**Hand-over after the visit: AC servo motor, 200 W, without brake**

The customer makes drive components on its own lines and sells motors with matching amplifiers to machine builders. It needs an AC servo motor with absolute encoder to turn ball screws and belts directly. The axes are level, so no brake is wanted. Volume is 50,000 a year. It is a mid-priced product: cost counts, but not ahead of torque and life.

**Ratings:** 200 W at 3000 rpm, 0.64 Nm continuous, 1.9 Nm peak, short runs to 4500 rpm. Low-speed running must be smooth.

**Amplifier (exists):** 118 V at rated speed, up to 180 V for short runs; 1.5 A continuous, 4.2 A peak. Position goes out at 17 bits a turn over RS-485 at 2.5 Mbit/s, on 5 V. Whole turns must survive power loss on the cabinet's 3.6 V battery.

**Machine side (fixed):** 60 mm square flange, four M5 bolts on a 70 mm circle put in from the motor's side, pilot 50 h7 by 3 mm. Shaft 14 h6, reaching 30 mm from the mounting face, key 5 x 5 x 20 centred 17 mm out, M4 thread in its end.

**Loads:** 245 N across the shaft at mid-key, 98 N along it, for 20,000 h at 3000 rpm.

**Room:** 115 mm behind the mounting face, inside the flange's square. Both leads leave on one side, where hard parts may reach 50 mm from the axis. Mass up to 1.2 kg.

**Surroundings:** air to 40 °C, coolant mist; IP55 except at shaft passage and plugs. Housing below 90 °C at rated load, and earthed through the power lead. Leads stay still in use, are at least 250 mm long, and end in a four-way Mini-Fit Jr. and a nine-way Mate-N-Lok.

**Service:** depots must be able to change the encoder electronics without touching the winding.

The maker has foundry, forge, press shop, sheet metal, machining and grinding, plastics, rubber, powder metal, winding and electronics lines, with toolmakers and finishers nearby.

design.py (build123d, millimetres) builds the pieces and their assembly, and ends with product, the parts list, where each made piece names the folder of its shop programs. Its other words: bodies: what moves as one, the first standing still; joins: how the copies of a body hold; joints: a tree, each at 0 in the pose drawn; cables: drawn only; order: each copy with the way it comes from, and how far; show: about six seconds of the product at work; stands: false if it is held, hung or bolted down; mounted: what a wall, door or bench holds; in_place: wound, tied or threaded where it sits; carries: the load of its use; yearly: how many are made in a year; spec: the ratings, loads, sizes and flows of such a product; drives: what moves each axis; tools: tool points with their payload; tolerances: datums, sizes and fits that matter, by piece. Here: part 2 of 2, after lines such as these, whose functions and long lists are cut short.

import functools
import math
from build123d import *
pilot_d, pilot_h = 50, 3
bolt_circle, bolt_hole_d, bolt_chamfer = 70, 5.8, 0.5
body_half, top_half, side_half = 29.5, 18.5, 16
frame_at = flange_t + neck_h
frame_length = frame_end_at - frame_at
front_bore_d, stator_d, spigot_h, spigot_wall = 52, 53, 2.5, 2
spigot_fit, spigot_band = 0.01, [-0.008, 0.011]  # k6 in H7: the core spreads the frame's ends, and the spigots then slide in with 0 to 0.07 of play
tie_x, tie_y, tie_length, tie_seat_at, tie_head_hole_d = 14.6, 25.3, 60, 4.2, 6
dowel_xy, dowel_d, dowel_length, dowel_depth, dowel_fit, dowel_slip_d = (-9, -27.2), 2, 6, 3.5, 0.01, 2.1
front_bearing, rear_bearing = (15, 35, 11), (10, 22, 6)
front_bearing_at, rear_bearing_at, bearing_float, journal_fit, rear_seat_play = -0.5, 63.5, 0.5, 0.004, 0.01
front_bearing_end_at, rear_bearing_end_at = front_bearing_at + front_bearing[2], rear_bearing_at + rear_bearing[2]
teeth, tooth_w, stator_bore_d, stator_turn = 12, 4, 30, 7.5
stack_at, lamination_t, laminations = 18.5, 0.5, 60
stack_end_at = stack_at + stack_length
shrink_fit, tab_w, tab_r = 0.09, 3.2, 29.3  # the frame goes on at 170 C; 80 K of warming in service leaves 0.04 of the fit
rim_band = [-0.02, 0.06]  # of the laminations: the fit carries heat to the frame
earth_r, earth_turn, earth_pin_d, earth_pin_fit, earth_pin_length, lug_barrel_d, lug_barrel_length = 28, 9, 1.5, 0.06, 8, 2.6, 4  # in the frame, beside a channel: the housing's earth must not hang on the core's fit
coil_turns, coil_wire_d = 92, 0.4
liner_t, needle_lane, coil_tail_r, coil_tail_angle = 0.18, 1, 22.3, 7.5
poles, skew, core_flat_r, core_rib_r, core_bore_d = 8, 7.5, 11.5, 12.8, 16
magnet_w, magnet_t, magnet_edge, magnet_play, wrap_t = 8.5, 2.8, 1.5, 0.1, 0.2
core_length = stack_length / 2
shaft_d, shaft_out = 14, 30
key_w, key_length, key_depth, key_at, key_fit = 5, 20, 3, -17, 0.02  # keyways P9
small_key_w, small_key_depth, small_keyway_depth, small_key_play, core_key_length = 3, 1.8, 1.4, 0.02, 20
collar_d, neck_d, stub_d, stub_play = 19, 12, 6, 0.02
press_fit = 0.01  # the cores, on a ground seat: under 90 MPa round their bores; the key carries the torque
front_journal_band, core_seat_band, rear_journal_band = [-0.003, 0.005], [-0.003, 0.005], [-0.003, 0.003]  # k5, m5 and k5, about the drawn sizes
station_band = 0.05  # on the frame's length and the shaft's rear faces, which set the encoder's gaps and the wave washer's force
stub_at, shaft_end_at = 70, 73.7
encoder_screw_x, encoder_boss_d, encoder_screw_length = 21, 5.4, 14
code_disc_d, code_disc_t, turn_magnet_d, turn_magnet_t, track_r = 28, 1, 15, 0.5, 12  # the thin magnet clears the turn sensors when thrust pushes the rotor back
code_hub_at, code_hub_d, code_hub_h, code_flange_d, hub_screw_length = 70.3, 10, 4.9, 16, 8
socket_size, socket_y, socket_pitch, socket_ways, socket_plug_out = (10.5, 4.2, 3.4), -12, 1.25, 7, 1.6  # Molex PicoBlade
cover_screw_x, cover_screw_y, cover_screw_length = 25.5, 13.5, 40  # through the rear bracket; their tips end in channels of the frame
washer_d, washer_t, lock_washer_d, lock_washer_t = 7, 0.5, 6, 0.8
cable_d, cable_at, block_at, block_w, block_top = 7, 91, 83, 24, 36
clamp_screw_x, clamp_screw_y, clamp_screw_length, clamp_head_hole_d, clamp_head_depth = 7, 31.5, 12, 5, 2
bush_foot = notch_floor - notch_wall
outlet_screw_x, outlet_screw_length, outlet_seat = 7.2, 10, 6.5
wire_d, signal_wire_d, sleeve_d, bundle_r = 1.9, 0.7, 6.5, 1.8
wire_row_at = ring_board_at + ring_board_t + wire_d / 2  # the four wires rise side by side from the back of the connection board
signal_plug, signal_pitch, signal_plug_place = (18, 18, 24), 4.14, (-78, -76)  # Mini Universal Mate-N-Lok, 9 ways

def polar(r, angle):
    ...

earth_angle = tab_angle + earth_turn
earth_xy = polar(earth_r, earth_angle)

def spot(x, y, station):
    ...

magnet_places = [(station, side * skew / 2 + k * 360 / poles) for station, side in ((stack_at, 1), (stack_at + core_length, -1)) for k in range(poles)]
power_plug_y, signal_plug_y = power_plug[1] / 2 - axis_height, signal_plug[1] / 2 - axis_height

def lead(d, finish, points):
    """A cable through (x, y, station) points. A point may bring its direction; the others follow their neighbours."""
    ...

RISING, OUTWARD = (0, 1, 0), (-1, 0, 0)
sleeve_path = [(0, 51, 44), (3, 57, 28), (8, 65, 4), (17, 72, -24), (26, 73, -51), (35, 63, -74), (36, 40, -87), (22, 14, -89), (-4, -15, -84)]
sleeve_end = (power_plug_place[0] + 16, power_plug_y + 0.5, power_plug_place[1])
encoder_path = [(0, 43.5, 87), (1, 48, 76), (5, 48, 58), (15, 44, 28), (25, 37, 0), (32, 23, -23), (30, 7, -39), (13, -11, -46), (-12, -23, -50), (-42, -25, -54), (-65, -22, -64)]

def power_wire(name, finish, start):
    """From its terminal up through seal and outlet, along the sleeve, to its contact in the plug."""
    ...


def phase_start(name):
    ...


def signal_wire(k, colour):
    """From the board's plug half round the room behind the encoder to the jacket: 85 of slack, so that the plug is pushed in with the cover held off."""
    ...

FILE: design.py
earth_start = [  # out of the lug, over the board's edge through the spigot's notch, and back into the resin past the U wire's pad
    (*earth_xy, stack_end_at + lug_barrel_length, (0, 0, 1)),
    *[(*polar(r, angle), wire_row_at + lift, way) for r, angle, lift, way in ((26.2, earth_angle - 1, 0.9, (1, 0.06, 0.9)), (22.5, 151, 3, (1, 0.7, 0)), (21.9, 117, 1.3, (1, 0.5, -0.2)))]]
signal_colours = ["red", "black", "orange", "grey", "blue", "white", "green"]  # 5 V, 0 V, battery, battery 0 V, data A, data B, shield

# Supplies, all from the amplifier's cabinet:
#   U, V, W     118 V AC, 1.2 A rated and 3.7 A peak; AWG 19 red, white and black, from the power plug to the connection board
#   earth       AWG 19 green-yellow, from the power plug to the lug in the frame; the tie screws clamp both brackets to the frame on bare faces
#   5 V DC      0.1 A, with 3.6 V battery and the RS-485 pair at 2.5 Mbit/s; shielded cable, from the encoder plug to the socket on the encoder board, whose inlet blocks swapped leads
# The amplifier has the breaker and the overload trip; the motor has none of its own.
# The stop button in the cabinet takes the drive away, and the amplifier shorts the phases to stop the shaft.
cables = [
    power_wire("U", "red plastic", phase_start("U")),
    power_wire("V", "white plastic", phase_start("V")),
    power_wire("W", "black plastic", phase_start("W")),
    power_wire("earth", "#2fa85a plastic", earth_start),
    lead(sleeve_d, "black plastic", [*sleeve_path, sleeve_end]),
    lead(cable_d, "black rubber", [(0, bush_foot, cable_at, RISING), (0, block_top - 1, cable_at, RISING), *encoder_path,
                                   (signal_plug_place[0], signal_plug_y, signal_plug_place[1], (-1, 0, -1))]),
    *[signal_wire(k, colour) for k, colour in enumerate(signal_colours, -(socket_ways // 2))],
]


# ---------------------------------------------------------------- product


def copies(name, count):
    return [f"{name}-{k}" for k in range(1, count + 1)]


def made(name, material, finish, **more):
    return {name: {"folder": name.lower().replace(" ", "_"), "material": material, "finish": finish, **more}}


def bought(name, what, material, finish, grams, **more):
    return {name: {"bought": what, "material": material, "finish": finish, "grams": grams, **more}}


def put(names, way, travel, **more):
    return {"put": [names] if isinstance(names, str) else names, "from": way, "travel": travel, **more}


REAR, FRONT, ABOVE = [0, -1, 0], [0, 1, 0], [0, 0, 1]
BLACK_PAINT, BLACK = "#232326 paint", "#19191c plastic"
stack, magnets = copies("Lamination", laminations), copies("Rotor magnet", 2 * poles)

product = {
    "name": "AC servo motor, 200 W, 60 mm frame, with absolute encoder",
    "yearly": 50000,
    "pieces": {
        **made("Front bracket", "aluminium A380", "aluminium"),
        **made("Frame", "aluminium 6063-T6", BLACK_PAINT),
        **made("Rear bracket", "aluminium A380", BLACK_PAINT),
        **made("Lamination", "electrical steel M400-50A", "steel"),  # the strip is sold with its insulating varnish; the cut edges stay bare
        **made("Insulator", "PBT-GF30 V0", "#e6dfc8 plastic"),
        **made("Connection board", "FR4", "green plastic"),
        **made("Shaft", "alloy steel 42CrMo4", "steel"),  # bar as sold, quenched and tempered to 30 HRC
        **made("Rotor core", "sintered steel", "steel"),  # soft iron powder
        **made("Encoder frame", "PBT-GF30", BLACK),
        **made("Code hub", "aluminium 6061-T6", "aluminium"),
        **made("Encoder board", "FR4", "green plastic"),
        **made("Gasket", "rubber NBR", "black rubber"),
        **made("Cover", "PBT-GF30 V0", BLACK),
        **made("Cable bush", "rubber NBR", "black rubber"),
        **made("Cable clamp", "PBT-GF30 V0", BLACK),
        **made("Wire seal", "rubber NBR", "black rubber"),
        **made("Power outlet", "PBT-GF30 V0", BLACK),
        **made("Rating label", "PET", "white plastic"),
        **made("Warning label", "PET", "#3a3c46 plastic"),
        **made("Approval label", "PET", "white plastic"),
        **made("Series label", "PET", "#1648a8 plastic"),
        **bought("Slot liner", f"aramid paper slot liner {liner_t}, class H", "aramid paper", "#efe6c4 plastic", 0.1),
        **bought("Stator coil", f"enamelled copper wire {coil_wire_d}, class F, {coil_turns} turns", "copper", "copper", 8.4),  # only the wire is bought; wound in place
        **bought("Potting", "filled epoxy potting resin, class F", "epoxy", "black plastic", 23.5),  # only the resin is bought; the wires lie in it without channels drawn
        **bought("Rotor magnet", f"NdFeB N48SH loaf magnet {core_length:g} x {magnet_w} x {magnet_t}", "NdFeB", "nickel", 2.2),
        **bought("Magnet wrap", "glass-fibre band 0.2, resin-impregnated", "glass fibre", "#c9b56a plastic", 1, flexible=True),
        **bought("Key", "parallel key DIN 6885 A 5x5x20", "steel C45", "steel", 3.7),
        **bought("Core key", f"parallel key DIN 6885 A 3x3x{core_key_length}", "steel C45", "steel", 1.4),
        **bought("Shaft circlip", "circlip DIN 471 15x1", "spring steel", "blackened steel", 0.7, flexible=True),
        **bought("Bore circlip", "circlip DIN 472 35x1.5", "spring steel", "blackened steel", 3.5, flexible=True),
        **bought("Wave washer", "wave spring washer 21.6 x 17.8 x 0.25, 1.7 free, 23 N at 1", "spring steel", "blackened steel", 0.25, flexible=True),
        **bought("Code disc", f"reflective chromium-on-glass code disc {code_disc_d} x {code_disc_t}, 17 bit", "glass", "clear", 1.4),
        **bought("Turn magnet", f"plastic-bonded ferrite ring magnet {turn_magnet_d} x {code_hub_d} x {turn_magnet_t}, two poles, 120 C", "ferrite", "dark grey plastic", 0.2),
        **bought("Detector", "reflective optical encoder chip with its own LED, 17 bit, SPI, 5 V, 125 C", "epoxy", "black plastic", 0.1),
        **bought("Board socket", "Molex PicoBlade connector, 7 ways", "PA6", "#efe9d8 plastic", 0.2),
        **bought("Board plug", "Molex PicoBlade connector, 7 ways", "PA6", "white plastic", 0.1),
        **bought("Earth lug", "crimp earth terminal with knurled press-in pin 1.5, 1.25 mm2", "brass", "tin", 0.3),
        **bought("Cover screw", f"pan head screw with captive washers JIS B 1188 M3x{cover_screw_length}", "steel", "zinc steel", 2.5,
                 threads=[{"male": True, "d": 3, "pitch": 0.5, "from": [0, 0, 0], "to": [0, 0, washer_t + lock_washer_t - cover_screw_length]}]),
        **bought("Power plug", "Molex Mini-Fit Jr. plug 5557-04R, 4 ways, 600 V 9 A", "PA6", "#efe9d8 plastic", 2),
        **bought("Encoder plug", "Mini Universal Mate-N-Lok plug 1-172169-9, 9 ways, with cable clamp", "PA6", "black plastic", 8),
        "Front bearing inner ring": {"bought": "BEARING 6202"}, "Front bearing outer ring": {"bought": "BEARING 6202"},
        "Rear bearing inner ring": {"bought": "BEARING 6900"}, "Rear bearing outer ring": {"bought": "BEARING 6900"},
        "Tie screw": {"bought": f"ISO4762 M3x{tie_length}"},
        "Hub screw": {"bought": f"ISO4762 M2.5x{hub_screw_length}"},
        "Outlet screw": {"bought": f"ISO4762 M2x{outlet_screw_length}", "finish": "blackened steel"},
        "Clamp screw": {"bought": f"TAPPING 2.2x{clamp_screw_length}", "finish": "zinc steel"},
        "Encoder screw": {"bought": f"ISO7045 M2x{encoder_screw_length}"},
        "Dowel": {"bought": f"ISO2338 {dowel_d}x{dowel_length}"},
    },
    "bodies": {
        "stator": ["Front bracket-1"],
        "rotor": ["Shaft-1", "Key-1", "Core key-1", *copies("Rotor core", 2), *magnets, "Magnet wrap-1", "Front bearing inner ring-1", "Rear bearing inner ring-1", "Shaft circlip-1",
                  "Code hub-1", "Code disc-1", "Turn magnet-1", "Hub screw-1"],
    },
    # The machine screws' threads are pre-coated with a compound that locks and seals them, and a bead of sealant lies in the chamfer
    # at each end of the frame, whose faces stay bare; neither is listed
    "joins": [
        *[[a, b, "glue"] for a, b in zip(stack, stack[1:])],
        *[[name, "Frame-1", "press"] for name in stack],
        ["Earth lug-1", "Frame-1", "press"],
        *[[name, "Potting-1", "glue"] for name in ("Frame-1", "Connection board-1")],
        ["Insulator-1", stack[0], "glue"], ["Insulator-2", stack[-1], "glue"],
        *[[name, stack[laminations // 2], "glue"] for name in copies("Slot liner", teeth)],  # the resin bonds each liner along the whole stack
        *[[name, "Insulator-2", "tie"] for name in copies("Stator coil", teeth)],
        *[[name, "Connection board-1", "solder"] for name in copies("Stator coil", teeth)],
        ["Dowel-1", "Front bracket-1", "press"], ["Dowel-2", "Rear bracket-1", "press"],
        *[[name, "Shaft-1", "press"] for name in (*copies("Rotor core", 2), "Key-1", "Core key-1", "Front bearing inner ring-1", "Rear bearing inner ring-1")],
        *[[name, f"Rotor core-{1 + k // poles}", "glue"] for k, name in enumerate(magnets)],
        ["Magnet wrap-1", magnets[0], "tie"],
        ["Shaft circlip-1", "Shaft-1", "snap"], ["Bore circlip-1", "Front bracket-1", "snap"],
        ["Code disc-1", "Code hub-1", "glue"], ["Turn magnet-1", "Code disc-1", "glue"],
        *[[name, "Encoder board-1", "solder"] for name in ("Detector-1", "Board socket-1")],
        ["Rating label-1", "Frame-1", "glue"], *[[f"{name} label-1", "Cover-1", "glue"] for name in ("Warning", "Approval", "Series")],
    ],
    "joints": [
        {"name": "shaft", "type": "hinge", "on": "stator", "moves": "rotor", "at": spot(0, 0, 0), "axis": FRONT},
    ],
    "drives": [
        {"joint": "shaft", "by": ["Stator coil-1", "Rotor magnet-1"], "rated": 0.64, "peak": 1.9, "speed": 4500 * 6},
    ],
    "tools": [{"on": "Shaft-1", "at": spot(0, 0, key_at), "payload_kg": 25}],
    "tolerances": {
        "Shaft": {"datums": [[collar_d / 2 - 1, 0, front_bearing_end_at], [(front_bearing[0] + journal_fit) / 2, 0, front_bearing_end_at / 2]], "features": [
            {"at": [shaft_d / 2, 0, key_at], "size": "h6"},
            {"at": [(front_bearing[0] + journal_fit) / 2, 0, front_bearing_end_at / 2], "size": front_journal_band},
            {"at": [(core_bore_d + press_fit) / 2, 0, stack_at + core_length], "size": core_seat_band},
            {"at": [(rear_bearing[0] + journal_fit) / 2, 0, (rear_bearing_at + stub_at) / 2], "size": rear_journal_band},
            {"at": [(neck_d - 1) / 2, 0, rear_bearing_at], "place": station_band}, {"at": [stub_d / 3, 0, shaft_end_at], "place": station_band}]},
        "Rotor core": {"features": [{"at": [core_bore_d / 2, 0, core_length / 2], "size": "JS5"}]},
        "Front bracket": {"features": [{"at": [pilot_d / 2, 0, -pilot_h / 2], "size": "h7"},
                                       {"at": [(front_bore_d + spigot_fit) / 2, 0, frame_at + spigot_h / 2], "size": spigot_band}]},
        "Rear bracket": {"features": [{"at": [(stator_d + spigot_fit) / 2, 0, -spigot_h / 2], "size": spigot_band}]},
        "Frame": {"features": [{"at": [0, 1 - body_half, frame_length], "place": station_band}]},
        "Lamination": {"features": [{"at": [(stator_d + shrink_fit) / 2, 0, lamination_t / 2], "size": rim_band}]},
    },
    "cables": cables,
    "order": [
        {"group": "wound stator", "steps": [
            {"put": [stack[0]]}, *[put(name, REAR, 2) for name in stack[1:]],
            put(copies("Slot liner", teeth), REAR, 40), put("Insulator-1", FRONT, 10), put("Insulator-2", REAR, 10),
            {"put": copies("Stator coil", teeth), "in_place": "wound"}, put("Connection board-1", REAR, 10)]},
        # The four wires are joined in the open stator and drawn out through window, seal and outlet before the resin is poured.
        {"group": "framed stator", "steps": [
            {"put": ["Frame-1"]}, put("@wound stator", REAR, 55), put("Earth lug-1", REAR, 25),
            put("Wire seal-1", ABOVE, 10), put("Power outlet-1", ABOVE, 15), put(copies("Outlet screw", 2), ABOVE, 20),
            {"put": ["Potting-1"], "in_place": "poured"}]},
        # The magnets are laid in from the side against a stop of the jig, and magnetised after wrapping; the rotor is balanced with putty on the cores' ends.
        {"group": "rotor", "steps": [
            {"put": ["Shaft-1"]}, put("Core key-1", ABOVE, 10), put("Rotor core-1", REAR, 75), put("Rotor core-2", REAR, 65),
            *[put(name, [round(x, 3), 0, round(y, 3)], 8) for name, (x, y) in zip(magnets, (polar(1, turn) for _, turn in magnet_places))],
            {"put": ["Magnet wrap-1"], "in_place": "wound"}]},
        {"group": "rear end", "steps": [{"put": ["Rear bracket-1"]}, put("Dowel-2", FRONT, 15), put("Wave washer-1", FRONT, 35)]},
        {"group": "reader", "steps": [
            {"put": ["Encoder board-1"]}, put("Detector-1", FRONT, 5),
            put(["Board socket-1", "Board plug-1"], REAR, 5)]},  # the plug is the cable's, and is pushed in just before the cover is shut
        # The front bearing and its circlip go into the empty bracket; the rotor is pressed in with the inner ring supported through the mouth.
        {"put": ["Front bracket-1"]}, put("Dowel-1", REAR, 15), put(["Front bearing inner ring-1", "Front bearing outer ring-1"], REAR, 20), put("Bore circlip-1", REAR, 10),
        put("@rotor", REAR, 50), put("Shaft circlip-1", FRONT, 35),
        # A centre in the shaft's rear end holds the rotor clear of the stator. The rear bracket goes on and comes off over the rear bearing.
        put("@framed stator", REAR, 90), put(["Rear bearing inner ring-1", "Rear bearing outer ring-1"], REAR, 15),
        put("@rear end", REAR, 40), put(copies("Tie screw", 4), FRONT, 70),
        # The disc is centred under a microscope while the shaft turns in its own bearings, and then its glue is cured. The zero is stored with direct current in one phase.
        put("Code hub-1", REAR, 10), put("Hub screw-1", REAR, 15), put("Code disc-1", REAR, 10), put("Turn magnet-1", REAR, 10),
        put("Encoder frame-1", REAR, 15), put("@reader", REAR, 10), put(copies("Encoder screw", 2), REAR, 20),
        put("Gasket-1", REAR, 40), put("Cover-1", REAR, 40), put(copies("Cover screw", 4), REAR, 45),
        put("Cable bush-1", ABOVE, 20), put("Cable clamp-1", REAR, 15), put(copies("Clamp screw", 2), REAR, 20),
        put("Key-1", ABOVE, 30), put("Rating label-1", [1, 0, 0], 5), put(["Warning label-1", "Approval label-1", "Series label-1"], REAR, 5),
        put(["Power plug-1", "Encoder plug-1"], ABOVE, 25),
    ],
    "show": [
        {"move": {"shaft": 1080}, "seconds": 2.8}, {"move": {"shaft": 900}, "seconds": 0.8}, {"move": {"shaft": 0}, "seconds": 2.4},
    ],
    "carries": [{"on": ["Shaft-1"], "newtons": 245}],
    "stands": False, "mounted": ["Front bracket-1"],
    "spec": {
        "grams": 1000,
        "volts": 118, "watts": 200,  # from the amplifier, not from the mains
        "ip": 55,
        "mates": [["Front bracket-1", f"PCD {bolt_circle}"]],
        "loads": [{"on": "Shaft-1", "newtons": 98, "way": REAR, "at": spot(0, 0, -shaft_out)}, {"joint": "shaft", "newton_metres": 1.9}],
    },
}
